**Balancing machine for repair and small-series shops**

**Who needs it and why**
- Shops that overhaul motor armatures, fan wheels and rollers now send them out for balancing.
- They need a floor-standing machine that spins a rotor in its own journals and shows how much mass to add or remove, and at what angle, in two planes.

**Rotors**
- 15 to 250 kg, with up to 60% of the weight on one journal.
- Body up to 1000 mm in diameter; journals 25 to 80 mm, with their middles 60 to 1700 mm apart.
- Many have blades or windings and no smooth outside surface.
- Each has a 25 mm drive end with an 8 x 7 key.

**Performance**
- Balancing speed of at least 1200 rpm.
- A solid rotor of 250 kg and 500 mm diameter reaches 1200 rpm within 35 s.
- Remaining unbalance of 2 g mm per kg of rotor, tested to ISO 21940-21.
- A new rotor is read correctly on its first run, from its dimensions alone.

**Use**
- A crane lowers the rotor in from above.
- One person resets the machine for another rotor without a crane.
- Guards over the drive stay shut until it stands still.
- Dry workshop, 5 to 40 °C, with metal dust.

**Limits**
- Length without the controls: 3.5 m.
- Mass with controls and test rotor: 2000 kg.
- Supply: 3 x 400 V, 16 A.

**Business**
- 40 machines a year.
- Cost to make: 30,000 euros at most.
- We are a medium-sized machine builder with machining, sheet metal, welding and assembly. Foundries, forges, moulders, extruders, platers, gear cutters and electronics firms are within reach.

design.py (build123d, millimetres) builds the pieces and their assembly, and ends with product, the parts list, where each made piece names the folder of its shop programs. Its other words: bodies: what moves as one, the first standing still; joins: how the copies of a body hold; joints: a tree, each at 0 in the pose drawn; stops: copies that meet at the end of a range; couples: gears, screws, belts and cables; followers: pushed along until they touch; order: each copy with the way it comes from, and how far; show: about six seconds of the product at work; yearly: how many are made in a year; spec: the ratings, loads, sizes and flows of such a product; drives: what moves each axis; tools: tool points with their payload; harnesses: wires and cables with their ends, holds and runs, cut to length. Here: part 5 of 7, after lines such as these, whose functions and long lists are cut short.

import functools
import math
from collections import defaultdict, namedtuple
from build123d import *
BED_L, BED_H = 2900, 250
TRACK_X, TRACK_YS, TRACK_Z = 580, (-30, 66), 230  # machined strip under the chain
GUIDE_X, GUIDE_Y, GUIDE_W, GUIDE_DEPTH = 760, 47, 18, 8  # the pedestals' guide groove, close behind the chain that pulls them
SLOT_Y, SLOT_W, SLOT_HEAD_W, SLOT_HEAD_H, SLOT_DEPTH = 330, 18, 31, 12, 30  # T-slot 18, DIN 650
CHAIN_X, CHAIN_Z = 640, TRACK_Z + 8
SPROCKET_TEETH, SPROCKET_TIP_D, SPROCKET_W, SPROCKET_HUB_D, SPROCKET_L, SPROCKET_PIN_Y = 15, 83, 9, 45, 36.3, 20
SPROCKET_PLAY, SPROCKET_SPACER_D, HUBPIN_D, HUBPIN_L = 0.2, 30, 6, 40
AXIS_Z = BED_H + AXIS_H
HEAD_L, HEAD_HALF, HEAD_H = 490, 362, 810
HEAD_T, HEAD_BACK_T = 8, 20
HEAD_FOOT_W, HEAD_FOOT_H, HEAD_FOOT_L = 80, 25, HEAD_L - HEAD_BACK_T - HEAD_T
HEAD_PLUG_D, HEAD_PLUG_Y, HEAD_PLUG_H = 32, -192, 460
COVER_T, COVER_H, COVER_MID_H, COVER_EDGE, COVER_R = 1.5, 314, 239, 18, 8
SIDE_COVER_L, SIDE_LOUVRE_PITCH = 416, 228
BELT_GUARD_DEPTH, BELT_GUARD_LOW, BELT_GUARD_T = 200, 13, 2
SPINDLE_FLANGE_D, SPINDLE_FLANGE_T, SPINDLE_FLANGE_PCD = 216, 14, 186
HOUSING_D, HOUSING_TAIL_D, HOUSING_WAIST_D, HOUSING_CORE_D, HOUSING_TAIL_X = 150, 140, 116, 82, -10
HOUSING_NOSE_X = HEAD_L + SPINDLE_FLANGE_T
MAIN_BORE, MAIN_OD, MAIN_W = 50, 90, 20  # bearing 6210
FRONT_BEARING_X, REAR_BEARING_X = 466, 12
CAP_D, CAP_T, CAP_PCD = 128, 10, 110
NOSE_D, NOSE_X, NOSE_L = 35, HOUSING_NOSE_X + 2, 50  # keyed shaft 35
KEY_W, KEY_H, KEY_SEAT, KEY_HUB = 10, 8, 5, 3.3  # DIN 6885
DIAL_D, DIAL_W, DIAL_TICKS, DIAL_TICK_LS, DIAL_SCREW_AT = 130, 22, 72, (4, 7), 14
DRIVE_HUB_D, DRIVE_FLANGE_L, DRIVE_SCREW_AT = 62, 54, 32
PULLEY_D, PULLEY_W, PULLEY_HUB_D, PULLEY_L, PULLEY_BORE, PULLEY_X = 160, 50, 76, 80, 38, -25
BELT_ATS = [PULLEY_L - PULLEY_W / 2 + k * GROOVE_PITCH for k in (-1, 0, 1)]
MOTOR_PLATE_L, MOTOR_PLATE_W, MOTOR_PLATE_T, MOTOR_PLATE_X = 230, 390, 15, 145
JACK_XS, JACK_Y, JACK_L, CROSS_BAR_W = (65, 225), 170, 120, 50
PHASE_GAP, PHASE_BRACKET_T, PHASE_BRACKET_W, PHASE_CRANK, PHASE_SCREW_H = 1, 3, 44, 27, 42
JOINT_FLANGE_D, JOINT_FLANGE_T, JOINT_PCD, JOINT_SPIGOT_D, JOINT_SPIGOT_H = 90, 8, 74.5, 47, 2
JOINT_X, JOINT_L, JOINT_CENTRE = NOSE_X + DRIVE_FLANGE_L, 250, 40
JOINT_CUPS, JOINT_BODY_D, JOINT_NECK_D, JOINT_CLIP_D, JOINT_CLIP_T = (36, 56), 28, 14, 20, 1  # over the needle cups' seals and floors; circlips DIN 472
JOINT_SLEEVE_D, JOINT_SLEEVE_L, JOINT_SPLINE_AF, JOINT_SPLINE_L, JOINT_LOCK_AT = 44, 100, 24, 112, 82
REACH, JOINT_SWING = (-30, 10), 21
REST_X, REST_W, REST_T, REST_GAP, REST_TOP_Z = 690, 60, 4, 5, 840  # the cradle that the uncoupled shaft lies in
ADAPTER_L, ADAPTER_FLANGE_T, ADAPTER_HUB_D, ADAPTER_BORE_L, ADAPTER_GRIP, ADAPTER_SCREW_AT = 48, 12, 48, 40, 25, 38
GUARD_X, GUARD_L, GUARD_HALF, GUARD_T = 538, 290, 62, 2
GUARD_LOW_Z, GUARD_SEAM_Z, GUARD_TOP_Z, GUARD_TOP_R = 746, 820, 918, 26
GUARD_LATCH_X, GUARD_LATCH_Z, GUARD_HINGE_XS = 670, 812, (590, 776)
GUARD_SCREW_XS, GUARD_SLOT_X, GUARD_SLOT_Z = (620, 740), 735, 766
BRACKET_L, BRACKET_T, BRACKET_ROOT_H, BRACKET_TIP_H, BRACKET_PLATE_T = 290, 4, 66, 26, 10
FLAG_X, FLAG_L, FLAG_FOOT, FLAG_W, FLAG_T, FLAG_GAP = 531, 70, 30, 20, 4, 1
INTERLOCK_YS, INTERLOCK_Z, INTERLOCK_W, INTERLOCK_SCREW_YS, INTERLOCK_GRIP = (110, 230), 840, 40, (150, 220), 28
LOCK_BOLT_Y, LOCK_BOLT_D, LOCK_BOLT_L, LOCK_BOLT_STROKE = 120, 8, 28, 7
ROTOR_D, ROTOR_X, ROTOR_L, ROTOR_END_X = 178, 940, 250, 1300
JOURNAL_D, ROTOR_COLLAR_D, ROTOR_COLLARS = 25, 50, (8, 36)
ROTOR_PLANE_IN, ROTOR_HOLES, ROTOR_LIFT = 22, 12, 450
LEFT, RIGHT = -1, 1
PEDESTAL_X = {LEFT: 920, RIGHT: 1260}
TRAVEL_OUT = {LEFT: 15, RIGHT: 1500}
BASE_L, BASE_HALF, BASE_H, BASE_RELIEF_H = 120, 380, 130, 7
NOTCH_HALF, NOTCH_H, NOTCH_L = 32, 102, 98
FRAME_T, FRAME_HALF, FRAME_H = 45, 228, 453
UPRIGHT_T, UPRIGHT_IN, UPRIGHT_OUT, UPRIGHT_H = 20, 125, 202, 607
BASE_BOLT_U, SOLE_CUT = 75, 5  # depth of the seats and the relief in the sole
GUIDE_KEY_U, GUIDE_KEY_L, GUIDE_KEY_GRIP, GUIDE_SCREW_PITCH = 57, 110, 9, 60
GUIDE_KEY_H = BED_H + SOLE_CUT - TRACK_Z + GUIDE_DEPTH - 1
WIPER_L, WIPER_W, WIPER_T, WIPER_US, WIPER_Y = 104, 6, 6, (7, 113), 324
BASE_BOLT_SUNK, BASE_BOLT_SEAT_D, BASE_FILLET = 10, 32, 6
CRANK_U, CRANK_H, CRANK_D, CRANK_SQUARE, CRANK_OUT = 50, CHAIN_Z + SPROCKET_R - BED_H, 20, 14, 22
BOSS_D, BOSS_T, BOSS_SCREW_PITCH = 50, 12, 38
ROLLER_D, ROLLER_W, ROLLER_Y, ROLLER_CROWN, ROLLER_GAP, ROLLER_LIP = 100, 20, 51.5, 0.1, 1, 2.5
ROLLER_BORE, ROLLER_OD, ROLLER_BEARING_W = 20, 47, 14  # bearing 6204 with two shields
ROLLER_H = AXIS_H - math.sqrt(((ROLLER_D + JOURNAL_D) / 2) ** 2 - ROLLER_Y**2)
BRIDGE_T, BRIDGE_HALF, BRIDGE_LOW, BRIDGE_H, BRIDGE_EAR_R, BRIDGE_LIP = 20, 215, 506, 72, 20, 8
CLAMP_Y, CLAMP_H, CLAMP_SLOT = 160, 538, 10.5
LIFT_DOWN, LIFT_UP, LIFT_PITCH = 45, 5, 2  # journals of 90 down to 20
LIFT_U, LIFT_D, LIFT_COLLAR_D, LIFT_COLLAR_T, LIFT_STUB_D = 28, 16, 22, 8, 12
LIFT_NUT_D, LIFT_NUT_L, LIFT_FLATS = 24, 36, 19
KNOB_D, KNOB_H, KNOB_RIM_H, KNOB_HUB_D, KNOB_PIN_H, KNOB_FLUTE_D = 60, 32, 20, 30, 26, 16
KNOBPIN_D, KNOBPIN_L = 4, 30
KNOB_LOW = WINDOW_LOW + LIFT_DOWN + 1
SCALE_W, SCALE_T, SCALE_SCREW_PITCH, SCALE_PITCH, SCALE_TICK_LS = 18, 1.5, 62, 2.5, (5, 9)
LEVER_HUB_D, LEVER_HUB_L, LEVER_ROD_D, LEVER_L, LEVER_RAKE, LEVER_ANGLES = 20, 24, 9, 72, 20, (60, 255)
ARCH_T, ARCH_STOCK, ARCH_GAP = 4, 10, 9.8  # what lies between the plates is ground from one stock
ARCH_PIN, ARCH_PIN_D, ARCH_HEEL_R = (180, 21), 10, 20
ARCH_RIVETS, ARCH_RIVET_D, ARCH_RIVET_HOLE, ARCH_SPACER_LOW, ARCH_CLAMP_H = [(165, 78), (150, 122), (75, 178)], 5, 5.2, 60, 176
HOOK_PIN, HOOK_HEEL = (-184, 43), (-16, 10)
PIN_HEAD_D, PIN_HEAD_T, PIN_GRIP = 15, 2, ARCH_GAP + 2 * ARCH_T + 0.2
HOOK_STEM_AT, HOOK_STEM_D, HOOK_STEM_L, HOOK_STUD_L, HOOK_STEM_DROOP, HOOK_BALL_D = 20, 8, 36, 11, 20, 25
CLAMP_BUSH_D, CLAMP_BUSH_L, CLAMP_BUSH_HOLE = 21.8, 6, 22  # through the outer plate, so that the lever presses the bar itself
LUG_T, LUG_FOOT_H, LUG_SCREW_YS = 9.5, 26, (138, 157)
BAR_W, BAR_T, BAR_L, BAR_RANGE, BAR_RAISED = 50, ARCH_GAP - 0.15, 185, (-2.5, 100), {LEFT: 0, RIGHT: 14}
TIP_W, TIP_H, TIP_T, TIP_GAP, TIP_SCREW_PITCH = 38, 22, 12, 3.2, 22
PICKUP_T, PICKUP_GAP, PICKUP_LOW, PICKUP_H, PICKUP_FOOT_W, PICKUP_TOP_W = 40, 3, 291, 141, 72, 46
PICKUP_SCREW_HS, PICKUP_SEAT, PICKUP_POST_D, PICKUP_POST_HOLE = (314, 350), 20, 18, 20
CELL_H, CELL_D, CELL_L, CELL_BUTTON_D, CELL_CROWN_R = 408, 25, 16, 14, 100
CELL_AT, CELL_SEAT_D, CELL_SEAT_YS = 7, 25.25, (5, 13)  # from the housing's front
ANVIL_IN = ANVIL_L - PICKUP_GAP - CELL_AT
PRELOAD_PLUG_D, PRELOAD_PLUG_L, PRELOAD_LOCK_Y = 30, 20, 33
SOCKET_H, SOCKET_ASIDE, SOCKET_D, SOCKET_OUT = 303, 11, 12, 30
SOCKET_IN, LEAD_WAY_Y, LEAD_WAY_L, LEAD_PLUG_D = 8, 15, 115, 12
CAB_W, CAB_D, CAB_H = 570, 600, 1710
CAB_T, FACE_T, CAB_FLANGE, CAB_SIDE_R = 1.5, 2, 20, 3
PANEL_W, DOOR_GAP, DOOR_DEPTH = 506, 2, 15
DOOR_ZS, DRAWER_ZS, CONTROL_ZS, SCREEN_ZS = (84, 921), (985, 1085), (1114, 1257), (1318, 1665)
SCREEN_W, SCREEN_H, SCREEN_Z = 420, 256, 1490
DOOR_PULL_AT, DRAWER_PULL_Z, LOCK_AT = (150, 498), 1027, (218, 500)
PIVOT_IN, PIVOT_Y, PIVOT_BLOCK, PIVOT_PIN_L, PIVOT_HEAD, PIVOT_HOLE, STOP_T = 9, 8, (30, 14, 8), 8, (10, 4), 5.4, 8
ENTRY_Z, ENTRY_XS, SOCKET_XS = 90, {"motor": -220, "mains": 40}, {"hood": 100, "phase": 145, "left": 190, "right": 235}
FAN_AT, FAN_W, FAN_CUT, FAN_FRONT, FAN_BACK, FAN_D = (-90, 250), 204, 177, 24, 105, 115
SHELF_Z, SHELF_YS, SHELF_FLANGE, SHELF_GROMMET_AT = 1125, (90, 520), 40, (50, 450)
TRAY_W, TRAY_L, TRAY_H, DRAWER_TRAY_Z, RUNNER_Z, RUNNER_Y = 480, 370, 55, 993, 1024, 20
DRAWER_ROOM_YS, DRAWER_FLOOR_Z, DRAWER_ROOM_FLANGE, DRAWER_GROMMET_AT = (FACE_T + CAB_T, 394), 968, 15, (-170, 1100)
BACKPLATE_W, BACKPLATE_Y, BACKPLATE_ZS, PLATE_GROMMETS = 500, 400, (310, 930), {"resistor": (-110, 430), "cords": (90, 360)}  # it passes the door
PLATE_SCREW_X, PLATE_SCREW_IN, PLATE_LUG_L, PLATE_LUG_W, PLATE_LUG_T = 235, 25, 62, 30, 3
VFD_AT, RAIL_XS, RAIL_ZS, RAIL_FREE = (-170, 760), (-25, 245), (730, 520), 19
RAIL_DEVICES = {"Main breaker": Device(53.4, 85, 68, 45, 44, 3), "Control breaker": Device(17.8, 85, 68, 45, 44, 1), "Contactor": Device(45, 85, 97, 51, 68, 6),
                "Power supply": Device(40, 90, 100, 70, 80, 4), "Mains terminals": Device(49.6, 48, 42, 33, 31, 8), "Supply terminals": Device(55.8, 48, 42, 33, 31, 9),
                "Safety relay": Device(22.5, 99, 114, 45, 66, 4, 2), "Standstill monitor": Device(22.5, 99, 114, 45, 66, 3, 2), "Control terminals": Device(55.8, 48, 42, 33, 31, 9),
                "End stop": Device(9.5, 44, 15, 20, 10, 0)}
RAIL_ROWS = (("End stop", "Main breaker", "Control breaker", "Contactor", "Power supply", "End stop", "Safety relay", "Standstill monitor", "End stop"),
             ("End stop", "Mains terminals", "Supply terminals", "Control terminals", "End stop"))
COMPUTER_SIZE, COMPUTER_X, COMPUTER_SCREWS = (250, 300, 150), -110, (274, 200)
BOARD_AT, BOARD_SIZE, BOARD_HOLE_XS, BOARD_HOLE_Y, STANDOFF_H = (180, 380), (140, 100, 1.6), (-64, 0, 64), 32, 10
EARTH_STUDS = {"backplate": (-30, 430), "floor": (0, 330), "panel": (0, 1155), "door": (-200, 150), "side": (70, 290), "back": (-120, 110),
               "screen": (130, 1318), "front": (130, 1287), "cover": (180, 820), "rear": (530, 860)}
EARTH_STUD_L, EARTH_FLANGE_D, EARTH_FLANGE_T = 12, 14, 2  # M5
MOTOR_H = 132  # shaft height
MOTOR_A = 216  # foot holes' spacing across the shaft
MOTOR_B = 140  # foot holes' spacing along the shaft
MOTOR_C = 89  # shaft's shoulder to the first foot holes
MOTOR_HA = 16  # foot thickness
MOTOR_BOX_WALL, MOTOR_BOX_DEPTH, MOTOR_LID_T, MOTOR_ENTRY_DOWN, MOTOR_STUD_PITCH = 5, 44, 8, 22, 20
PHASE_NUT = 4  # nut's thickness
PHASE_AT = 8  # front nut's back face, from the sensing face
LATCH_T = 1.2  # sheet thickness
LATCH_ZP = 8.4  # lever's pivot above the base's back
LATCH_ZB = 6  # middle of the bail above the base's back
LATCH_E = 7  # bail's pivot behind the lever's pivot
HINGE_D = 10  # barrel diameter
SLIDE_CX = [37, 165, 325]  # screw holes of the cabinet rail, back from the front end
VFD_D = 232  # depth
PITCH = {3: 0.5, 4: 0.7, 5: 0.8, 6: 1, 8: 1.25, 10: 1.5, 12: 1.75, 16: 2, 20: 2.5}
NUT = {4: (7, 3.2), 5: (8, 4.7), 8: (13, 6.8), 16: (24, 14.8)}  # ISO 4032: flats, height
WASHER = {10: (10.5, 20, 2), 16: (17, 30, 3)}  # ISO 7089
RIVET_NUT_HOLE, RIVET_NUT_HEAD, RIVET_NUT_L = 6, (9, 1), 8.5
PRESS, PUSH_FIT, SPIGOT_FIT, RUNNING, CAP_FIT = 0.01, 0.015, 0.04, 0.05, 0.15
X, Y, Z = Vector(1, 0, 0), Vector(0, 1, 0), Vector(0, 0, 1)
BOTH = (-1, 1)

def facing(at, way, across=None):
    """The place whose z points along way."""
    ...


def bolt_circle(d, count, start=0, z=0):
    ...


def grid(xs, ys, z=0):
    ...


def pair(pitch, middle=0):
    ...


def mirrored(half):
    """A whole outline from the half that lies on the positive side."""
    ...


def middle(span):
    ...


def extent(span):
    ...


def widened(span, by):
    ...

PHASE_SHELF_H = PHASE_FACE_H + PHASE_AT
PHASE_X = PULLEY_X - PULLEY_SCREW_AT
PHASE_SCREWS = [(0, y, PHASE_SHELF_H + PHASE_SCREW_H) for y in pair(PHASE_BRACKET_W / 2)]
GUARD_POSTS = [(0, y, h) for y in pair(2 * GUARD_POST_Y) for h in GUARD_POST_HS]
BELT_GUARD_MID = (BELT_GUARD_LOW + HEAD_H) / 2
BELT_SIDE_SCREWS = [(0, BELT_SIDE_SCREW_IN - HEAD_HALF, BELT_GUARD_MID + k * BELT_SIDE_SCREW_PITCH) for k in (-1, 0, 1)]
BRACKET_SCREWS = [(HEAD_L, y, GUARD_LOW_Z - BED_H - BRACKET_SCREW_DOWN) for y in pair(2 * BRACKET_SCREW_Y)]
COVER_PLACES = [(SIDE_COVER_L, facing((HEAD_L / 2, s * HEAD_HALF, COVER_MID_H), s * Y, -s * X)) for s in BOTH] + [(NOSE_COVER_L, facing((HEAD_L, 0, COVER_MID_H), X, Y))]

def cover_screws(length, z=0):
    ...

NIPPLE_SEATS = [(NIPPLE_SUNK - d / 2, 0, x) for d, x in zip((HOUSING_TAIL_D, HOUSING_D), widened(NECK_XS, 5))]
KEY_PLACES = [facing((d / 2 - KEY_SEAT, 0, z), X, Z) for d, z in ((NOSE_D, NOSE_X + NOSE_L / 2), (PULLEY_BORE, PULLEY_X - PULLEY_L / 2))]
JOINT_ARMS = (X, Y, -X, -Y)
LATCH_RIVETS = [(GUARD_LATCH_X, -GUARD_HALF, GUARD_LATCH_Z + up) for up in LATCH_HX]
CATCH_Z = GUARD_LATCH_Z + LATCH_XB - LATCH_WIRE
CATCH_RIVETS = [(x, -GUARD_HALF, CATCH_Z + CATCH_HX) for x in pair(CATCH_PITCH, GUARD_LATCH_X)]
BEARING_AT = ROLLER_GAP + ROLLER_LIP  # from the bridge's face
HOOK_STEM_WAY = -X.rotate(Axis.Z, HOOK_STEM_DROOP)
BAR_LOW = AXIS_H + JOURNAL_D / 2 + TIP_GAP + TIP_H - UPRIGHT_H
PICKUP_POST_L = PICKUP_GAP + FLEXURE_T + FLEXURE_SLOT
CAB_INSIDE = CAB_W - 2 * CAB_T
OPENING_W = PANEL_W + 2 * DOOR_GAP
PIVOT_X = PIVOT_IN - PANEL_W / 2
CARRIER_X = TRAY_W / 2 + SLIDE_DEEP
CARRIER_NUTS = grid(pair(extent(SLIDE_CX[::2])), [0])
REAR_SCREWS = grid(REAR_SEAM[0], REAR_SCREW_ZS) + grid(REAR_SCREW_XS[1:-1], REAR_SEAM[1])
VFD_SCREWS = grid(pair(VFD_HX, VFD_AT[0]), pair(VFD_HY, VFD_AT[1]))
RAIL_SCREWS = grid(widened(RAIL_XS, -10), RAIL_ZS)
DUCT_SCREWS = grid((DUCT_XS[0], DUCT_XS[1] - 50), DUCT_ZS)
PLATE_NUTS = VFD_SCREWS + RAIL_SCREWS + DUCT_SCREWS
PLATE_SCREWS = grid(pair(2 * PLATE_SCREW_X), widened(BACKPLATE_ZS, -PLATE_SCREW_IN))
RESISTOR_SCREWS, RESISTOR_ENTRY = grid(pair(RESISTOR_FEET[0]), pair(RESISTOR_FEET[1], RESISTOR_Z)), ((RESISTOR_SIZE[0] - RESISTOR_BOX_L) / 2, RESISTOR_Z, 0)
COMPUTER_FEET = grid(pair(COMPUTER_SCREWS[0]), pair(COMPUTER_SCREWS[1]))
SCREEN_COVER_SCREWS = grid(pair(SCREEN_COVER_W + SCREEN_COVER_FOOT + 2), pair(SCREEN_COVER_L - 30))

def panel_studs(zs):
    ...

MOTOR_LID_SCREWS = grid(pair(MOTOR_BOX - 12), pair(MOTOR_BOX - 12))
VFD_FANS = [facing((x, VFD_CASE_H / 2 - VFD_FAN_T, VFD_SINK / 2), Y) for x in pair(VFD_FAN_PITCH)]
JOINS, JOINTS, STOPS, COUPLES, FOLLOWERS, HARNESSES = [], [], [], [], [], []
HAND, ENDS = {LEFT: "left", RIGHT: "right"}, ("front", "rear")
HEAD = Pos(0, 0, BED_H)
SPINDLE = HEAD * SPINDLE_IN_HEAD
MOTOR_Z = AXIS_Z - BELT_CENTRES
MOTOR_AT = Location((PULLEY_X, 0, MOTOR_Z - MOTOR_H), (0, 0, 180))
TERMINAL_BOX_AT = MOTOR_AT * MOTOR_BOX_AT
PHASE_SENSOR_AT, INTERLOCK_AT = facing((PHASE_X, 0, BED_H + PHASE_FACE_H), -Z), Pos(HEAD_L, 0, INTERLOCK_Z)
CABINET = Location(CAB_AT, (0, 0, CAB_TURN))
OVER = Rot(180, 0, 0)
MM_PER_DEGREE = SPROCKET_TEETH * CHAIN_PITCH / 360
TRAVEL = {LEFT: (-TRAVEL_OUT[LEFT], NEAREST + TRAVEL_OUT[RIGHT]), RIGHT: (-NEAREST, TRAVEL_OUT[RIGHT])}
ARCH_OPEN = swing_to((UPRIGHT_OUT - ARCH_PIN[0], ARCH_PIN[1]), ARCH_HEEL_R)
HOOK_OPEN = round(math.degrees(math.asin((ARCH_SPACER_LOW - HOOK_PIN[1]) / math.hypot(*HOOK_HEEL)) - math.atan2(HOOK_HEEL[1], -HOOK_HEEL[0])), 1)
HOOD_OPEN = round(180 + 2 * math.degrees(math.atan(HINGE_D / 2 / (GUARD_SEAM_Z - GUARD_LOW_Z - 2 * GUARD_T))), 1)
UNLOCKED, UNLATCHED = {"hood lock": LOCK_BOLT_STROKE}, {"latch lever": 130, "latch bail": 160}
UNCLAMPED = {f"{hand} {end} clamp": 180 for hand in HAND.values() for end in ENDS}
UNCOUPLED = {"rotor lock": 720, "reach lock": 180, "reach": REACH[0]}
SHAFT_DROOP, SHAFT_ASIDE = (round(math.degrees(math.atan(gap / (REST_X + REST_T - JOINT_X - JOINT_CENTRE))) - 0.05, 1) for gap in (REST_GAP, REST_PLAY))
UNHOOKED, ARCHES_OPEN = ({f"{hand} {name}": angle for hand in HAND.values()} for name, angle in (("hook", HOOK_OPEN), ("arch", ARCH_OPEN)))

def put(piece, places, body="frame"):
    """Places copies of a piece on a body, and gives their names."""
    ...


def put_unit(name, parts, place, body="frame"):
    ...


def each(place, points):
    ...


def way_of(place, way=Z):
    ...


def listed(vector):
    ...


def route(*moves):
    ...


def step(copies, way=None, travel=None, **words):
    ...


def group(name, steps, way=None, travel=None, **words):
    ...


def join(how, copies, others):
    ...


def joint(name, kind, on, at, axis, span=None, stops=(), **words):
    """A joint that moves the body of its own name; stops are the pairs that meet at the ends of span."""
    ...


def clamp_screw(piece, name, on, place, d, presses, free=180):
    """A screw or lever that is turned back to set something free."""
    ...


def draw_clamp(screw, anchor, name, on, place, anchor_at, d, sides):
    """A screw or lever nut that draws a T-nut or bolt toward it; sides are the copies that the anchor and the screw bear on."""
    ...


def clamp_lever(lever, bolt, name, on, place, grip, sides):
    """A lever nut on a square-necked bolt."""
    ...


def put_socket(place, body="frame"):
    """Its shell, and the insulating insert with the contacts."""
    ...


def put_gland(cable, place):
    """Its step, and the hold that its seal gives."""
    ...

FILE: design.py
def lay_out_spindle():
    at = lambda x: SPINDLE * Pos(0, 0, x)
    housing, spindle = put("Spindle housing", SPINDLE), put("Spindle", SPINDLE, "spindle")
    front, rear = (put("Spindle bearing outer ring", at(x)) + put("Spindle bearing inner ring", at(x), "spindle") for x in (FRONT_BEARING_X, REAR_BEARING_X))
    join("press", [front[1], rear[1]], spindle)
    shaft = [step(spindle), step(front, -X, 620), step(put("Bearing spacer", at(REAR_BEARING_X + MAIN_W), "spindle"), -X, 600)]
    unit = [step(housing), step(put("Grease nipple", [SPINDLE * facing(seat, -X) for seat in NIPPLE_SEATS]), -Z, 30), *group("spindle shaft", shaft, X, 650),
            step(put("Bearing spring", at(REAR_BEARING_X + MAIN_W)), -X, 160), step(rear, -X, 160), step(put("Spindle lock nut", at(REAR_BEARING_X) * OVER, "spindle"), -X, 140)]
    for end, place, travel in (("Front", at(HOUSING_NOSE_X - CAP_T), 90), ("Rear", at(HOUSING_TAIL_X) * OVER, 120)):
        cap, seal, out = put(f"{end} cap", place), put(f"{end} seal", place * Pos(0, 0, -1)), way_of(place)
        join("press", seal, cap)
        unit += [*group(f"{end.lower()} cap", [step(cap), step(seal, -out, 30)], out, travel),
                 step(put("Cap screw M6x16", each(place, bolt_circle(CAP_PCD, 4, 45, CAP_T - 6.5))), out, 30)]
    screws = put("Cap screw M8x30", each(SPINDLE, bolt_circle(SPINDLE_FLANGE_PCD, 6, 30, HOUSING_NOSE_X - 8.5)))
    keys = put("Nose key", SPINDLE * KEY_PLACES[0], "spindle") + put("Tail key", SPINDLE * KEY_PLACES[1], "spindle")
    flange, dial = put("Drive flange", at(NOSE_X), "spindle"), put("Angle dial", at(NOSE_X), "spindle")
    dial_screws = [step(put("Set screw M8x12", facing((NOSE_X + DIAL_SCREW_AT, 0, AXIS_Z + s * ((DRIVE_HUB_D - SPIGOT_FIT) / 2 + 12)), s * Z), "spindle"), s * Z, 50) for s in BOTH]
    key_screw = put("Set screw M8x12", Pos(NOSE_X + DRIVE_SCREW_AT, 0, AXIS_Z + NOSE_D / 2 + KEY_H - KEY_SEAT + 12), "spindle")
    joint("spindle", "hinge", "frame", (HEAD_L, 0, AXIS_Z), X, after={"rotor": 0})
    return [*group("spindle unit", unit, X, 650), step(screws, X, 45), step(keys, Z, 20),
            *group("dial", [step(flange), step(dial, -X, 40), *dial_screws], X, 70), step(key_screw, Z, 50)]


def lay_out_drive():
    plate_top, nut_h = MOTOR_Z - MOTOR_H, NUT[16][1]
    jacks = lambda z: [Pos(p) for p in grid(JACK_XS, pair(2 * JACK_Y), z)]
    motor = put_unit("Motor", ("housing", "cowl"), MOTOR_AT) + put("Motor shaft", MOTOR_AT, "motor")
    steps = [step(put("Jack stud", jacks(BED_H + HEAD_FOOT_H - HEAD_BACK_T + JACK_L)), path=route(Z * 60, -X * 300)), step(put("Nut M16", jacks(BED_H + HEAD_FOOT_H)), Z, 100),
             step(put("Nut M16", jacks(plate_top - MOTOR_PLATE_T - nut_h)), Z, 70), step(put("Motor plate", Pos(MOTOR_PLATE_X, 0, plate_top - MOTOR_PLATE_T)), path=route(Z * 45, -X * 300)),
             step(put("Nut M16", jacks(plate_top)), Z, 35), step(motor, -X, 480)]
    for k, seat in enumerate(each(MOTOR_AT, grid(pair(MOTOR_B, -MOTOR_C - MOTOR_B / 2), pair(MOTOR_A), MOTOR_HA)), 1):  # from the side openings, under the fins
        out, bolt = Y * math.copysign(1, seat.position.Y), put("Hex bolt M10x30", seat * Pos(0, 0, WASHER[10][2]))
        steps += group(f"motor bolt {k}", [step(bolt), step(put("Washer M10", seat), -Z, 35)], path=route(Z * 13, out * 0.9, Z * 15.5, out * 30, X * (HEAD_L / 2 - seat.position.X) + Z * 20, out * 260))
    pulleys = []
    for body, z in (("spindle", AXIS_Z), ("motor", MOTOR_Z)):
        pulleys += put("Pulley", facing((PULLEY_X, 0, z), -X, Z), body)
        screw = put("Cap screw M8x20", Pos(PHASE_X, 0, z + PULLEY_BORE / 2 + KEY_H - KEY_SEAT + 20), body)  # bears on the key; the spindle's is the phase mark
        counter = put("Cap screw M8x20", Pos(PHASE_X, 0, z - PULLEY_BORE / 2 - 20) * OVER, body)  # its head stands 3 lower, out of the sensor's reach
        steps += [step(pulleys[-1:], -X, 100), step(screw, Z, 30), step(counter, -Z, 30)]
    for at in BELT_ATS:
        belt = put("V-belt", facing((PULLEY_X - at, 0, MOTOR_Z), X, Z))
        steps.append(step(belt, in_place="wound"))  # it is endless, and is laid on with the motor jacked up
    joint("motor", "hinge", "frame", (PULLEY_X, 0, MOTOR_Z), X)
    COUPLES.append({"follows": "motor", "drive": "spindle", "between": pulleys[::-1], "belt": belt[0]})  # the motor drives the spindle, through all three belts
    sensor = [step(put("Phase bracket", HEAD * Pos(0, 0, PHASE_SHELF_H))),
              *group("phase barrel", [step(put("Phase sensor", PHASE_SENSOR_AT)), step(put("Thin nut M12", PHASE_SENSOR_AT * Pos(0, 0, -PHASE_AT - PHASE_BRACKET_T - PHASE_NUT)), -Z, 30)], Z, 30),
              step(put("Thin nut M12", PHASE_SENSOR_AT * Pos(0, 0, -PHASE_AT)), -Z, 20)]
    return [*steps, *group("phase sensor", sensor, Z, 100), step(put("Cap screw M6x16", [HEAD * facing(Vector(p) - X * PHASE_BRACKET_T, -X) for p in PHASE_SCREWS]), -X, 18)]


def lay_out_covers():
    """Those that go on at once, and those that wait until the motor is wired and tried."""
    steps = []
    late = [step(put("Motor lid", TERMINAL_BOX_AT), Y, 300), step(put("Cap screw M4x16", each(TERMINAL_BOX_AT * Pos(0, 0, MOTOR_LID_T), MOTOR_LID_SCREWS)), Y, 300)]
    for length, place in COVER_PLACES:
        place = HEAD * place
        (late if place.position.Y > 0 else steps).extend([step(put("Side cover" if length == SIDE_COVER_L else "Nose cover", place), way_of(place), 30),
                                                          step(put("Button screw M6x10", each(place, cover_screws(length, COVER_T))), way_of(place), 20)])
    grommet = put("Blind grommet", HEAD * facing((HEAD_L, HEAD_PLUG_Y, HEAD_PLUG_H), X))
    guard = put("Belt guard", HEAD * facing((-BELT_GUARD_DEPTH, 0, BELT_GUARD_MID), X, Y))
    ends = put("Belt guard end", [HEAD * facing((0, 0, h), Z, Y) for h in (BELT_GUARD_LOW, HEAD_H - BELT_GUARD_T)])
    join("snap", grommet, ["Headstock front-1"])
    join("weld", ends, guard)
    late += [*group("belt guard", [step(guard), step(ends[:1], -Z, 20), step(ends[1:], Z, 20)], Y, 2 * HEAD_HALF + 20),
             step(put("Button screw M8x16", [HEAD * facing(Vector(p) - X * BELT_GUARD_DEPTH, -X) for p in GUARD_POSTS]), -X, 25)]
    return [*steps, step(grommet, X, 20), step(put("Guard post", [HEAD * facing(p, -X) for p in GUARD_POSTS]), -X, 30),
            step(put("Belt guard side", HEAD * facing((0, -HEAD_HALF, BELT_GUARD_MID), Y, -X)), -Y, 60),
            step(put("Button screw M6x10", [HEAD * facing(Vector(p) - X * BELT_GUARD_T, -X) for p in BELT_SIDE_SCREWS]), -X, BELT_GUARD_DEPTH + 20)], late


def lay_out_shaft_guard():
    plate, bracket = put("Bracket plate", Pos(HEAD_L, 0, GUARD_LOW_Z)), put("Guard bracket", Pos(HEAD_L + BRACKET_PLATE_T, 0, GUARD_LOW_Z))
    trough, hood = put("Guard trough", Pos(GUARD_X, 0, GUARD_LOW_Z)), put("Guard hood", Pos(GUARD_X, 0, GUARD_TOP_Z), "hood")
    rest = put("Shaft rest", Pos(REST_X, 0, GUARD_LOW_Z + GUARD_T))
    join("weld", bracket, plate)
    join("weld", rest, trough)
    latch_at = facing((GUARD_LATCH_X, -GUARD_HALF, GUARD_LATCH_Z), -Y, Z)
    latch = put("Latch base", latch_at) + put("Latch lever", latch_at, "latch lever") + put("Latch bail", latch_at, "latch bail")
    catch = put("Latch catch", facing((GUARD_LATCH_X, -GUARD_HALF, CATCH_Z), -Y, Z), "hood")
    rivets = lambda points, body: put("Rivet 4x3.2", [facing(Vector(p) - Y * LATCH_T, -Y) for p in points], body)
    lower = [*group("guard bracket", [step(plate), step(bracket, X, 30)], X, 30),
             step(put("Cap screw M8x20", [HEAD * facing(Vector(p) + X * BRACKET_PLATE_T, X) for p in BRACKET_SCREWS]), X, 30),
             *group("trough", [step(trough), step(rest, Z, 100)], Z, 5), step(put("Button screw M8x16", map(Pos, grid(GUARD_SCREW_XS, [0], GUARD_LOW_Z + GUARD_T))), Z, 20),
             step(put("Nut M8", [Pos(x, 0, GUARD_LOW_Z - BRACKET_T) * OVER for x in GUARD_SCREW_XS]), -Z, 20)]
    flag = put("Hood flag", Pos(FLAG_X, GUARD_HALF, INTERLOCK_Z), "hood")
    join("weld", flag, hood)
    upper = group("hood", [step(hood), step(flag, Y, 20), step(catch, -Y, 20), step(rivets(CATCH_RIVETS, "hood"), Y, 15)], path=route(X * LOCK_BOLT_STROKE, Z * 150))
    for s, x in zip(BOTH, GUARD_HINGE_XS):  # opposed, so that the hood can't slide off
        place = facing((x, GUARD_HALF, GUARD_SEAM_Z), Y, s * Z)
        halves = put_unit("Hood hinge", ("pin half", "ring"), place) + put("Hood hinge socket half", place, "hood")
        join("weld", halves[:1], trough)
        join("weld", halves[2:], hood)
        upper.append(step(halves, Y, 20))
    upper += [step(latch, path=route(Z * 4, -Y * 30)), step(rivets(LATCH_RIVETS, "frame"), path=route(Y * 12, X * GUARD_L))]
    bolt_at = Pos(FLAG_X - FLAG_GAP + LOCK_BOLT_STROKE, LOCK_BOLT_Y, INTERLOCK_Z)
    lock = put("Interlock switch", INTERLOCK_AT) + put("Interlock bolt", bolt_at, "hood lock")
    lower += [step(lock, X, 50), step(put("Cap screw M5x35", [INTERLOCK_AT * facing((INTERLOCK_GRIP, y, 0), X) for y in INTERLOCK_SCREW_YS]), X, 60)]
    joint("hood lock", "slide", "frame", bolt_at.position, -X, (0, LOCK_BOLT_STROKE))
    joint("latch lever", "hinge", "frame", (latch_at * Pos(0, 0, LATCH_ZP)).position, way_of(latch_at, Y), (0, 130), holds_by=latch[2:] + catch)
    joint("latch bail", "hinge", "latch lever", (latch_at * Pos(-LATCH_E, 0, LATCH_ZB)).position, -way_of(latch_at, Y), (0, 180), slack=True)
    joint("hood", "hinge", "frame", (GUARD_HINGE_XS[0], GUARD_HALF + HINGE_D / 2, GUARD_SEAM_Z), -X, (0, HOOD_OPEN), [hood + trough] * 2, after=UNLOCKED | UNLATCHED, holds_by="hand")
    return lower, upper


def lay_out_jointed_shaft():
    at, end = lambda x: SPINDLE * Pos(0, 0, x), JOINT_X + JOINT_L
    near_at, far_at = at(JOINT_X + JOINT_CENTRE), at(end - JOINT_CENTRE)
    near = put("Flange yoke", at(JOINT_X), "spindle") + put("Joint cross", near_at, "near cross") + put("Sleeve yoke", near_at, "sleeve")
    far = put("Sliding yoke", far_at * OVER, "reach") + put("Joint cross", far_at, "far cross") + put("Flange yoke", at(end) * OVER, "adapter")
    for parts, place, body in ((near, near_at, "near cross"), (far, far_at, "far cross")):
        parts += put("Joint circlip", [place * facing(way * JOINT_CUPS[1] / 2, way) for way in JOINT_ARMS], body)
    trunnions = lambda name, on, place, axis, *ends: joint(name, "hinge", on, place.position, axis, *ends, after=UNLOCKED | UNLATCHED | {"hood": 150} | UNCOUPLED, slack=True)
    cradled = [near[2], "Shaft rest-1"]
    trunnions("near cross", "spindle", near_at, Z, pair(2 * SHAFT_ASIDE), [cradled] * 2)
    trunnions("sleeve", "near cross", near_at, Y, (-JOINT_SWING, SHAFT_DROOP), [None, cradled])
    lock = clamp_screw("Set screw M8x12", "reach lock", "sleeve", Pos(JOINT_X + JOINT_CENTRE + JOINT_LOCK_AT, 0, AXIS_Z + JOINT_SPLINE_AF / 2 - 2.5 + 12), 8, far[:1])
    joint("reach", "slide", "sleeve", far_at.position, X, REACH, [far[:1] + lock] * 2, after={lock: UNCOUPLED[lock] for lock in ("reach lock", "rotor lock")}, holds_by=lock + far[:1])
    trunnions("far cross", "reach", far_at, Y)
    trunnions("adapter", "far cross", far_at, Z)
    holes = bolt_circle(JOINT_PCD, 4, 45, JOINT_FLANGE_T)
    bolts = lambda place, body: [step(put("Cap screw M8x20", each(place, [p for p in holes if s * p[1] > 0]), body), path=route(way_of(place) * 22, way_of(place, Y) * s * 24, Z * 120)) for s in BOTH]
    rotor = put("Proving rotor", at(ROTOR_X), "rotor")
    grip = clamp_screw("Set screw M10x12", "rotor lock", "adapter", Pos(end + ADAPTER_SCREW_AT, 0, AXIS_Z + JOURNAL_D / 2 - 1.5 + 12), 10, rotor, UNCOUPLED["rotor lock"])
    joint("rotor", "slide", "spindle", (ROTOR_X + ROTOR_L / 2, 0, AXIS_Z), Z, (0, ROTOR_LIFT), after=UNCOUPLED | UNHOOKED | ARCHES_OPEN, loose=True)  # it lies on the rollers, is turned by the adapter and lifted by a hoist
    shaft = [step(near + far), step(lock, Z, 25), step(put("Rotor adapter", at(end) * Rot(0, 0, 90), "adapter"), X, 20), *bolts(at(end) * OVER, "adapter")]
    return [*group("jointed shaft", shaft, path=route(X * 5, Z * 120)), *bolts(at(JOINT_X), "spindle")], [step(rotor, path=route(X * (ADAPTER_GRIP + 1), Z * ROTOR_LIFT)), step(grip, Z, 25)]


def lay_out_travel(side, at, casting):
    hand, x = HAND[side], at(CRANK_U, 0, 0).X
    body, crank = f"{hand} pedestal", f"{hand} crank"
    rolled = ((x - CHAIN_X) / MM_PER_DEGREE + 90 + 12) % (360 / SPROCKET_TEETH) - 12  # a gap lies over each roller, the cross pin about level
    shaft_at = facing(at(CRANK_U, 0, CRANK_H), Y, X) * Rot(0, 0, rolled)
    shaft, sprocket = put("Travel shaft", shaft_at, crank), put("Sprocket", shaft_at, crank)
    pin = put("Spring pin 6x40", shaft_at * facing((HUBPIN_L / 2, 0, SPROCKET_PIN_Y), X), crank)
    spacer = put("Sprocket spacer", shaft_at * Pos(0, 0, SPROCKET_PLAY - NOTCH_HALF), crank)
    bushes, boss_at = put("Travel bush", [facing(at(CRANK_U, s * NOTCH_HALF, CRANK_H), s * Y) for s in BOTH], body), facing(at(CRANK_U, -BASE_HALF, CRANK_H), -Y)
    join("press", bushes, casting)
    join("press", pin, sprocket + shaft)
    key_at = Pos(at(GUIDE_KEY_U, GUIDE_Y, SOLE_CUT - GUIDE_KEY_H))
    aside = [step(bushes[:1], Y, 30), step(bushes[1:], -Y, 30), step(sprocket, -Z, 80), step(spacer, -Z, 80), step(shaft, -Y, 460),
             step(pin, -side * way_of(shaft_at, X), 80), step(put("Shaft boss", boss_at, body), -Y, 70),
             step(put("Cap screw M4x16", each(boss_at, grid(pair(BOSS_SCREW_PITCH), [0], BOSS_T - 4.5)), body), -Y, 25), step(put("Guide key", key_at, body), -Z, 20),
             step(put("Cap screw M6x20", each(key_at * OVER, grid(pair(GUIDE_SCREW_PITCH), [0], GUIDE_KEY_GRIP - GUIDE_KEY_H)), body), -Z, 50)]
    wipers = put("Way wiper", [Pos(at(*p)) for p in grid(WIPER_US, pair(2 * WIPER_Y), SOLE_CUT - WIPER_T)], body)
    join("glue", wipers, casting)
    clamps, seats = [f"{hand} {end} clamp" for end in ENDS], [Pos(at(BASE_BOLT_U, y, BASE_H - BASE_BOLT_SUNK)) for y in pair(2 * SLOT_Y)]
    washers, to_nut = put("Washer M16", seats, body), Pos(0, 0, SLOT_HEAD_H - SLOT_DEPTH - BASE_H + BASE_BOLT_SUNK)
    bolts, nuts = map(list, zip(*[draw_clamp("Cap screw M16x150", "T-nut", name, body, seat * Pos(0, 0, WASHER[16][2]), seat * to_nut, 16, ["Bed-1", washer])
                                  for name, seat, washer in zip(clamps, seats, washers)]))
    ends = [[nuts[0], f"Cap screw M8x12-{1 if side == LEFT else 2}"], ["Bridge bolt-1", "Bridge bolt-3"]][::-side]
    free = UNCLAMPED | ({"right pedestal": TRAVEL_OUT[RIGHT]} if side == LEFT else {})
    joint(body, "slide", "frame", at(GUIDE_KEY_U, GUIDE_Y, TRACK_Z - GUIDE_DEPTH / 2 - BED_H), X, TRAVEL[side], ends, holds_by=[nuts[0], "Bed-1"], after=free)
    joint(crank, "hinge", body, shaft_at.position, Y)
    COUPLES.append({"follows": crank, "drive": body, "ratio": round(1 / MM_PER_DEGREE, 7), "between": sprocket + ["Travel chain-1"]})  # a spanner on the shaft drives the pedestal
    return [*aside, step(wipers, -Z, 20), step(washers, Z, 20)], nuts, bolts


def lay_out_bridge(side, at, casting):
    hand, out = HAND[side], side * X
    pedestal, body, lift = f"{hand} pedestal", f"{hand} bridge", f"{hand} lift"
    bridge = put("Roller bridge", Pos(at(UPRIGHT_T, 0, BRIDGE_LOW)) * Rot(0, 0, 90 - 90 * side), body)
    scale_at = facing(at(UPRIGHT_T + BRIDGE_T / 2, -BRIDGE_HALF, BRIDGE_LOW + BRIDGE_H / 2), -Y, out)
    aside = [step(bridge), step(put("Height scale", scale_at, body), -Y, 10), step(put("Button screw M3x6", each(scale_at, grid([0], pair(SCALE_SCREW_PITCH), SCALE_T)), body), -Y, 10)]
    for end, y in zip(ENDS, pair(2 * ROLLER_Y)):
        name, on = f"{hand} {end} roller", lambda z: facing(at(UPRIGHT_T - z, y, ROLLER_H), -out)
        roller, axle = put("Roller", on(ROLLER_GAP), name), put("Roller axle", on(0), body)
        rings = put("Roller bearing outer ring", on(BEARING_AT), name) + put("Roller bearing inner ring", on(BEARING_AT), body)
        clip = put("Roller circlip", on(BEARING_AT + ROLLER_BEARING_W), name)
        join("press", rings[:1], roller)
        aside += group(name, [step(roller), step(rings, -out, 30), step(clip, -out, 15), step(axle, -out, 50), step(put("Roller spacer", on(0), body), out, 30)], -out, 30)
        joint(name, "hinge", body, on(ROLLER_GAP + ROLLER_W / 2).position, X)
    knob_at = Pos(at(LIFT_U, 0, KNOB_LOW))
    screw, knob = put("Lift screw", knob_at * Rot(0, 0, 90), lift), put("Lift knob", knob_at * Rot(0, 0, 90), lift)
    pin = put("Spring pin 4x30", knob_at * facing((KNOBPIN_L / 2, 0, KNOB_PIN_H), X), lift)
    nut = put("Lift nut", Pos(at(LIFT_U, 0, FRAME_H - LIFT_NUT_L)), pedestal)
    join("press", pin, knob + screw)
    join("press", nut, casting)
    clamps = [f"{hand} {end} lever" for end in ENDS]
    seats = [facing(at(UPRIGHT_T + BRIDGE_T, y, CLAMP_H), out, Y.rotate(Axis.X, angle)) for y, angle in zip(pair(2 * CLAMP_Y), LEVER_ANGLES)]
    levers, bolts = map(list, zip(*[clamp_lever("Clamp lever", "Bridge bolt", name, body, seat, UPRIGHT_T + BRIDGE_T, casting + bridge) for name, seat in zip(clamps, seats)]))
    free = dict.fromkeys(clamps, 180)
    joint(lift, "screw", pedestal, at(LIFT_U, 0, FRAME_H), Z, [mm * 360 / LIFT_PITCH for mm in (-LIFT_DOWN, LIFT_UP)], [screw + nut], pitch=LIFT_PITCH, after=free)
    joint(body, "slide", pedestal, at(UPRIGHT_T, 0, CLAMP_H), Z, (-LIFT_DOWN, LIFT_UP), [bolts[:1] + casting] * 2, after=free, holds_by=levers[:1] + bridge)
    FOLLOWERS.append({"joint": body, "between": bridge + screw, "toward": -1})
    return [step(nut, Z, 50), step(screw, Z, 200), step(knob, path=[[0, 0, -32], listed(out * 80)]), step(pin, out, 40), *group(body, aside, out, 60), step(bolts, -out, 70), step(levers, out, 30)]


def lay_out_arch(side, at, casting):
    hand, out = HAND[side], side * X
    pedestal, arch, hook, bar = (f"{hand} {name}" for name in ("pedestal", "arch", "hook", "hold-down"))
    flat = facing(at(UPRIGHT_T / 2, 0, UPRIGHT_H), X, Y)
    face = ARCH_GAP / 2 + ARCH_T
    lugs = put("Hinge lug", flat, pedestal) + put("Catch lug", flat, pedestal)
    screws = put("Cap screw M5x35", [Pos(at(UPRIGHT_T / 2, s * y, UPRIGHT_H + LUG_FOOT_H)) for s in BOTH for y in LUG_SCREW_YS], pedestal)
    plates = [put(piece, flat * Pos(0, 0, z), arch)[0] for piece, z in zip(("Arch plate", "Arch bush plate")[::side], pair(ARCH_GAP + ARCH_T))]
    spacers = put("Arch spacer", [flat * Rot(0, 180, 0), flat], arch)
    rivets = put("Rivet 5x17.8", [flat * Pos(*p, face) for p in mirrored(ARCH_RIVETS)], arch)
    for spacer, through in zip(spacers, (rivets[3:], rivets[:3])):
        join("stake", through, [spacer])  # they are upset over the plates, and swell to fill its holes
    pins_at = [flat * facing((*p, -side * face), side * Z) for p in (ARCH_PIN, HOOK_PIN)]
    hinge_pin, hook_pin = ([step(put("Arch pin", place, arch), -out, 30), step(put("E-clip", place * Pos(0, 0, PIN_GRIP), arch), -way_of(place, X), 15)] for place in pins_at)
    hook_at = flat * Pos(*HOOK_PIN)
    stem_at = hook_at * facing(HOOK_STEM_WAY * HOOK_STEM_AT, HOOK_STEM_WAY)
    claw, stem, ball = put("Latch hook", hook_at, hook), put("Hook stem", stem_at, hook), put("Ball knob", stem_at * Pos(0, 0, HOOK_STEM_L), hook)
    join("weld", stem, claw)
    bar_at = flat * Pos(0, BAR_LOW + BAR_RAISED[side], side * (BAR_T - ARCH_GAP) / 2)
    slotted = put(f"{hand.title()} hold-down bar", bar_at, bar)
    tipped = [step(slotted), step(put("Hold-down tip", bar_at, bar), -Z, 20),
              step(put("Cap screw M4x20", [bar_at * facing((y, -12, 0), -Y) for y in pair(TIP_SCREW_PITCH)], bar), -Z, 35)]
    clamp_h = UPRIGHT_H + ARCH_CLAMP_H
    bush_at, free = facing(at((UPRIGHT_T - ARCH_GAP) / 2 + BAR_T, 0, clamp_h), out, -Y), {f"{arch} lever": 180}
    bush = put("Clamp bush", bush_at, f"{arch} bush")
    lever, bolt = ([name] for name in clamp_lever("Arch lever", "Arch bolt", f"{arch} lever", arch, bush_at * Pos(0, 0, CLAMP_BUSH_L), ARCH_T + BAR_T + CLAMP_BUSH_L, plates[::side][:1] + bush))
    joint(f"{arch} bush", "slide", arch, bush_at.position, out, (0, PITCH[10] / 2), [bush + slotted, bush + lever], after=free, holds_by=bush + slotted)
    joint(arch, "hinge", pedestal, (flat * Pos(*ARCH_PIN)).position, -X, (0, ARCH_OPEN), [plates[:1] + casting] * 2, after={hook: HOOK_OPEN}, holds_by=claw + lugs[1:])
    joint(hook, "hinge", arch, hook_at.position, -X, (0, HOOK_OPEN), [claw + spacers[:1]] * 2, holds_by="hand")
    joint(bar, "slide", arch, at(UPRIGHT_T / 2, 0, clamp_h), Z, [end - BAR_RAISED[side] for end in BAR_RANGE], [slotted + bolt] * 2, after=free, holds_by=bush + slotted)
    aside = [step(plates[:1]), step(spacers, X, 20), *group(hook, [step(claw), step(stem, way_of(stem_at), 20)], X, 20), step(plates[1:], X, 20), step(rivets, X, 25), *hook_pin,
             step(ball, way_of(stem_at), 25), *group(bar, tipped, -Z, 200), step(bolt, -out, 50), step(bush, out, 30), step(lever, out, 30)]
    return [step(lugs, Z, 20), step(screws, Z, 30)], [*group(arch, aside, path=[[0, -9, 0], [0, 0, 80]]), *hinge_pin]


def pickup_socket(side):
    return facing((PEDESTAL_X[side] + side * FRAME_T / 2 + SOCKET_ASIDE, FRAME_HALF + PICKUP_GAP + PICKUP_FOOT_W, BED_H + SOCKET_H), Y)


def lay_out_pedestal(side):
    at = lambda u, y, h: Vector(PEDESTAL_X[side] + side * u, y, BED_H + h)
    body = f"{HAND[side]} pedestal"
    casting = put(body.capitalize(), Pos(at(0, 0, 0)), body)
    travel, nuts, bolts = lay_out_travel(side, at, casting)
    lugs, arch = lay_out_arch(side, at, casting)
    front = FRAME_HALF + PICKUP_GAP
    rear = lambda y, h=CELL_H: facing(at(FRAME_T / 2, y, h), Y)
    anvil = put("Pickup anvil", rear(FRAME_HALF - ANVIL_IN), body)
    join("press", anvil, casting)
    pickup = [step(anvil, Y, 20), step(put("Pickup post", [rear(front - PICKUP_POST_L, h) for h in PICKUP_SCREW_HS], body), Y, 50),
              step(put("Pickup housing", Pos(at(FRAME_T / 2, front, PICKUP_LOW)), body), Y, 30), step(put("Cap screw M8x70", [rear(front + PICKUP_SEAT, h) for h in PICKUP_SCREW_HS], body), Y, 130),
              step(put("Force cell", rear(front + CELL_AT), body), Y, 70), step(put("Preload plug", rear(front + CELL_AT + CELL_L), body), Y, 60),
              step(put_unit("Plug lock", ("screw", "tip"), Pos(at(FRAME_T / 2, front + PRELOAD_LOCK_Y, CELL_H + PRELOAD_PLUG_D / 2)), body), Z, 20),
              step(put_socket(pickup_socket(side), body), Y, 20),
              step(put("Set screw M12x10", facing(at(FRAME_T / 2, front + LEAD_WAY_Y, PICKUP_LOW) + X * SOCKET_ASIDE, -Z), body), path=route(-Z * 12, Y * 100))]
    aside = [step(casting), *travel, *pickup, *lay_out_bridge(side, at, casting), *lugs]
    return [step(nuts, X, BED_L - PEDESTAL_X[side] + BASE_L), *group(body, aside, Z, 40), step(bolts, Z, 180)], arch


def in_cabinet(point, way, across=X):
    return CABINET * facing(point, way, across)


RIGHTWARD, REARWARD = way_of(CABINET, X), way_of(CABINET, Y)
BY_DOOR, BY_BACK = -REARWARD * (CAB_D + 60), REARWARD * (CAB_D + 60)
FRONT_AT, PANEL_AT, PLATE_AT = (in_cabinet((0, y, 0), -Y) for y in (0, FACE_T, BACKPLATE_Y))
SHELF_AT, BACK_AT = CABINET * Pos(0, 0, SHELF_Z), in_cabinet((0, CAB_D, 0), Y, -X)
REAR_COVER_AT = BACK_AT * Pos(0, 0, RIVET_NUT_HEAD[1])  # the nuts' heads limit the gasket's squeeze to a third
COMPUTER_AT, MONITOR_AT = SHELF_AT * Pos(COMPUTER_X, middle(SHELF_YS)), PANEL_AT * Pos(0, SCREEN_Z, -FACE_T)
EARTH_PLACES = {"backplate": PLATE_AT * Pos(*EARTH_STUDS["backplate"], -FACE_T), "floor": CABINET * Pos(*EARTH_STUDS["floor"], CAB_FLANGE), "panel": PANEL_AT * Pos(*EARTH_STUDS["panel"], -FACE_T) * OVER,
                "door": FRONT_AT * Pos(*EARTH_STUDS["door"], -CAB_T) * OVER, "side": in_cabinet((-CAB_INSIDE / 2, *EARTH_STUDS["side"]), X, Y),
                "back": FRONT_AT * Pos(*EARTH_STUDS["back"], -CAB_D) * OVER, "rear": in_cabinet((-CAB_INSIDE / 2, *EARTH_STUDS["rear"]), X, Y),
                "screen": PANEL_AT * Pos(*EARTH_STUDS["screen"], -FACE_T) * OVER, "front": FRONT_AT * Pos(*EARTH_STUDS["front"], -FACE_T) * OVER,
                "cover": REAR_COVER_AT * Pos(EARTH_STUDS["cover"]) * OVER}
RING_T = 0.8  # of a ring terminal
NAMED, RAIL_PLACES = {}, {}  # what the harnesses end on
BENCH_STEPS = {"Backplate-1": [], "Drawer tray-1": []}  # these two are fitted out before they go in

def on_back(x, z=ENTRY_Z):
    return in_cabinet((x, CAB_D, z), Y)


def behind(sheet_at, points):
    return [place * OVER * Pos(0, 0, FACE_T) for place in each(sheet_at, points)]


def press_nuts(places, sheet, body="frame"):
    nuts = put("Press nut M4", places, body)
    join("press", nuts, sheet)
    return step(nuts, way_of(places[0]), 10)


def clinch_nuts(places, sheet):
    nuts = put("Clinch nut M6", places)
    join("press", nuts, sheet)
    return step(nuts, way_of(places[0]), 10)


def put_grommet(place, sheet, *way_out):
    bush = put("Grommet", place)
    join("snap", bush, [sheet])
    return step(bush, path=route(way_of(place) * 20, *way_out))


def earth_stud(name, sheet, body="frame"):
    stud = put("Earth stud", EARTH_PLACES[name], body)
    join("weld", stud, sheet)
    NAMED[name] = stud[0]
    return step(stud, way_of(EARTH_PLACES[name]), 20)


def earth_nut(name, body="frame"):
    # On control panel and rear cover it comes with the sheet, and is taken off again for the ring terminal
    return put("Nut M5", EARTH_PLACES[name] * Pos(0, 0, EARTH_FLANGE_T + RING_T), body)


def lay_out_cabinet_body():
    front, back = put("Cabinet front", FRONT_AT), put("Cabinet back", in_cabinet((0, CAB_D - FACE_T, 0), Y, -X))
    sides = put("Cabinet side", [in_cabinet((s * CAB_INSIDE / 2, CAB_D / 2, 0), s * X, s * Y) for s in BOTH])
    floor, roof = put("Cabinet floor", in_cabinet((0, CAB_D / 2, CAB_FLANGE), -Z)), put("Cabinet roof", in_cabinet((0, CAB_D / 2, CAB_H), -Z))
    shelf, housing = put("Cabinet shelf", in_cabinet((0, middle(SHELF_YS), SHELF_Z), -Z)), put("Drawer housing", CABINET * Pos(0, middle(DRAWER_ROOM_YS), DRAWER_FLOOR_Z))
    lintel = put("Drawer lintel", in_cabinet((0, SHELF_YS[0], DRAWER_ZS[1] + DOOR_GAP + 1), Z, -Y))
    carriers_at = [in_cabinet((s * CARRIER_X, RUNNER_Y + middle(SLIDE_CX[::2]), RUNNER_Z), s * X, Y) for s in BOTH]
    carriers, cover_nuts = put("Runner carrier", carriers_at), put("Rivet nut M4", each(BACK_AT, REAR_SCREWS))
    blocks = put("Pivot block", each(CABINET, [(PIVOT_X, PIVOT_Y, z) for z in widened(DOOR_ZS, DOOR_GAP + PIVOT_BLOCK[2] / 2)]))
    keeper = put("Lock keeper", CABINET * Pos(OPENING_W / 2 + 1, FACE_T, LOCK_AT[1]))
    stops = put("Door stop", each(CABINET, [(OPENING_W / 2, FACE_T, z) for z in widened(DOOR_ZS, -90)]))
    studs = put("Weld stud", behind(FRONT_AT, panel_studs(CONTROL_ZS) + panel_studs(SCREEN_ZS)))
    join("weld", floor + roof + shelf + housing + front + back, sides)  # spot welds along the flanges
    join("weld", housing + lintel, shelf)
    join("weld", floor + roof, front + back)
    join("weld", blocks + keeper + stops + studs, front)
    join("stake", cover_nuts, back)
    carried = []
    for (s, hand), carrier, place, side in zip(HAND.items(), carriers, carriers_at, sides):
        join("weld", [carrier], [side])
        carried.append(group(f"{hand} carrier", [step([carrier]), press_nuts(each(place * Pos(0, 0, FACE_T), CARRIER_NUTS), [carrier])], -way_of(place), 40))
        for end, z in zip(("lower", "upper"), widened(BACKPLATE_ZS, -PLATE_SCREW_IN)):
            lug = put("Backplate lug", in_cabinet((s * CAB_INSIDE / 2, BACKPLATE_Y + FACE_T, z), Y, -s * X))
            join("weld", lug, [side])
            carried[-1] += group(f"{end} {hand} lug", [step(lug), clinch_nuts(behind(PLATE_AT, [(s * PLATE_SCREW_X, z, -PLATE_LUG_T)]), lug)], -way_of(place), 40)
    return [step(floor), earth_stud("floor", floor), step(sides[:1], -RIGHTWARD, 40), earth_stud("side", sides[:1]), earth_stud("rear", sides[:1]), *carried[0], step(roof, RIGHTWARD, 40),
            *group("shelf", [step(shelf), press_nuts(behind(COMPUTER_AT, COMPUTER_FEET) + behind(SHELF_AT * Pos(BOARD_AT), SCREEN_COVER_SCREWS), shelf)], RIGHTWARD, 40),
            step(housing, path=route(-Z * (SHELF_FLANGE + 5), RIGHTWARD * CAB_W)), step(lintel, RIGHTWARD, 40),
            *group("cabinet side", [step(sides[1:]), *carried[1]], RIGHTWARD, 60),
            *group("cabinet front", [step(front), step(blocks + keeper + stops + studs, REARWARD, 30), earth_stud("front", front)], -REARWARD, 40),
            *group("cabinet back", [step(back), clinch_nuts(behind(BACK_AT, RESISTOR_SCREWS), back), earth_stud("back", back)], REARWARD, 20), step(cover_nuts, REARWARD, 15)]


def lay_out_switchgear():
    screws = lambda piece, points, seat: step(put(piece, each(PLATE_AT * Pos(0, 0, seat), points)), -REARWARD, 15)
    plate, stud, bench = put("Backplate", in_cabinet((0, BACKPLATE_Y, middle(BACKPLATE_ZS)), Y)), put("Clinch stud M5", EARTH_PLACES["backplate"]), BENCH_STEPS["Backplate-1"]
    inverter = put_unit("Inverter", ("sink", "housing"), PLATE_AT * Pos(VFD_AT)) + put("Inverter fan", [PLATE_AT * Pos(VFD_AT) * place for place in VFD_FANS])
    join("press", stud, plate)
    NAMED["backplate"] = stud[0]
    bench += [step(plate), press_nuts(behind(PLATE_AT, PLATE_NUTS), plate), step(stud, REARWARD, 20), *(put_grommet(place, plate[0]) for place in each(PLATE_AT, PLATE_GROMMETS.values())),
              step(inverter, -REARWARD, 60), screws("Button screw M4x8", VFD_SCREWS, 3), step(put("Wiring duct", PLATE_AT), -REARWARD, VFD_D), screws("Button screw M4x8", DUCT_SCREWS, 2)]
    for k, (z, row) in enumerate(zip(RAIL_ZS, RAIL_ROWS)):
        rail, x, on_rail = put("DIN rail", PLATE_AT * Pos(0, z)), RAIL_XS[0] + RAIL_FREE, []
        for name in row:
            width = RAIL_DEVICES[name].width
            RAIL_PLACES[name] = PLATE_AT * Pos(x + width / 2, z, 2)
            on_rail.append(step(put(name, RAIL_PLACES[name]), RIGHTWARD, extent(RAIL_XS)))
            if name == "End stop":  # its screw bears on the rail's floor
                on_rail.append(step(put("Set screw M4x20", PLATE_AT * Pos(x + width / 2, z, 21)), -REARWARD, 30))
            x += width
        bench += group(f"rail {k + 1}", [step(rail), *on_rail], -REARWARD, VFD_D)
    bench.append(screws("Button screw M4x6", RAIL_SCREWS, 1))
    fan = put("Filter fan", on_back(*FAN_AT))
    join("snap", fan, ["Cabinet back-1"])
    steps = [*group("backplate", bench, path=route(-REARWARD * 30, Z * (middle(DOOR_ZS) - middle(BACKPLATE_ZS)), BY_DOOR)), screws("Button screw M6x10", PLATE_SCREWS, 0),
             put_grommet(SHELF_AT * Pos(SHELF_GROMMET_AT), "Cabinet shelf-1", BY_BACK), put_grommet(in_cabinet((DRAWER_GROMMET_AT[0], DRAWER_ROOM_YS[1], DRAWER_GROMMET_AT[1]), Y), "Drawer housing-1", -Z * 50, BY_BACK),
             put_grommet(BACK_AT * Pos(RESISTOR_ENTRY), "Cabinet back-1"), step(put("Brake resistor", BACK_AT), REARWARD, 60),
             step(put("Button screw M6x10", each(BACK_AT * Pos(0, 0, 2), RESISTOR_SCREWS)), REARWARD, 150), step(fan + put("Fan gasket", on_back(*FAN_AT)), REARWARD, FAN_BACK + 20)]
    from_inside = route(-REARWARD * 15, Z * 30, BY_DOOR)
    for cable, x in ENTRY_XS.items():
        gland, NAMED[cable] = put_gland(cable, on_back(x))
        steps += [gland, step(put("Gland locknut", behind(on_back(x), [(0, 0)])), path=from_inside)]
    for cable, x in SOCKET_XS.items():
        NAMED[cable], NAMED[f"{cable} insert"] = socket = put_socket(on_back(x))
        steps += [step(socket, REARWARD, 20), step(put("Thin nut M12", behind(on_back(x), [(0, 0)])), path=from_inside)]
    return steps
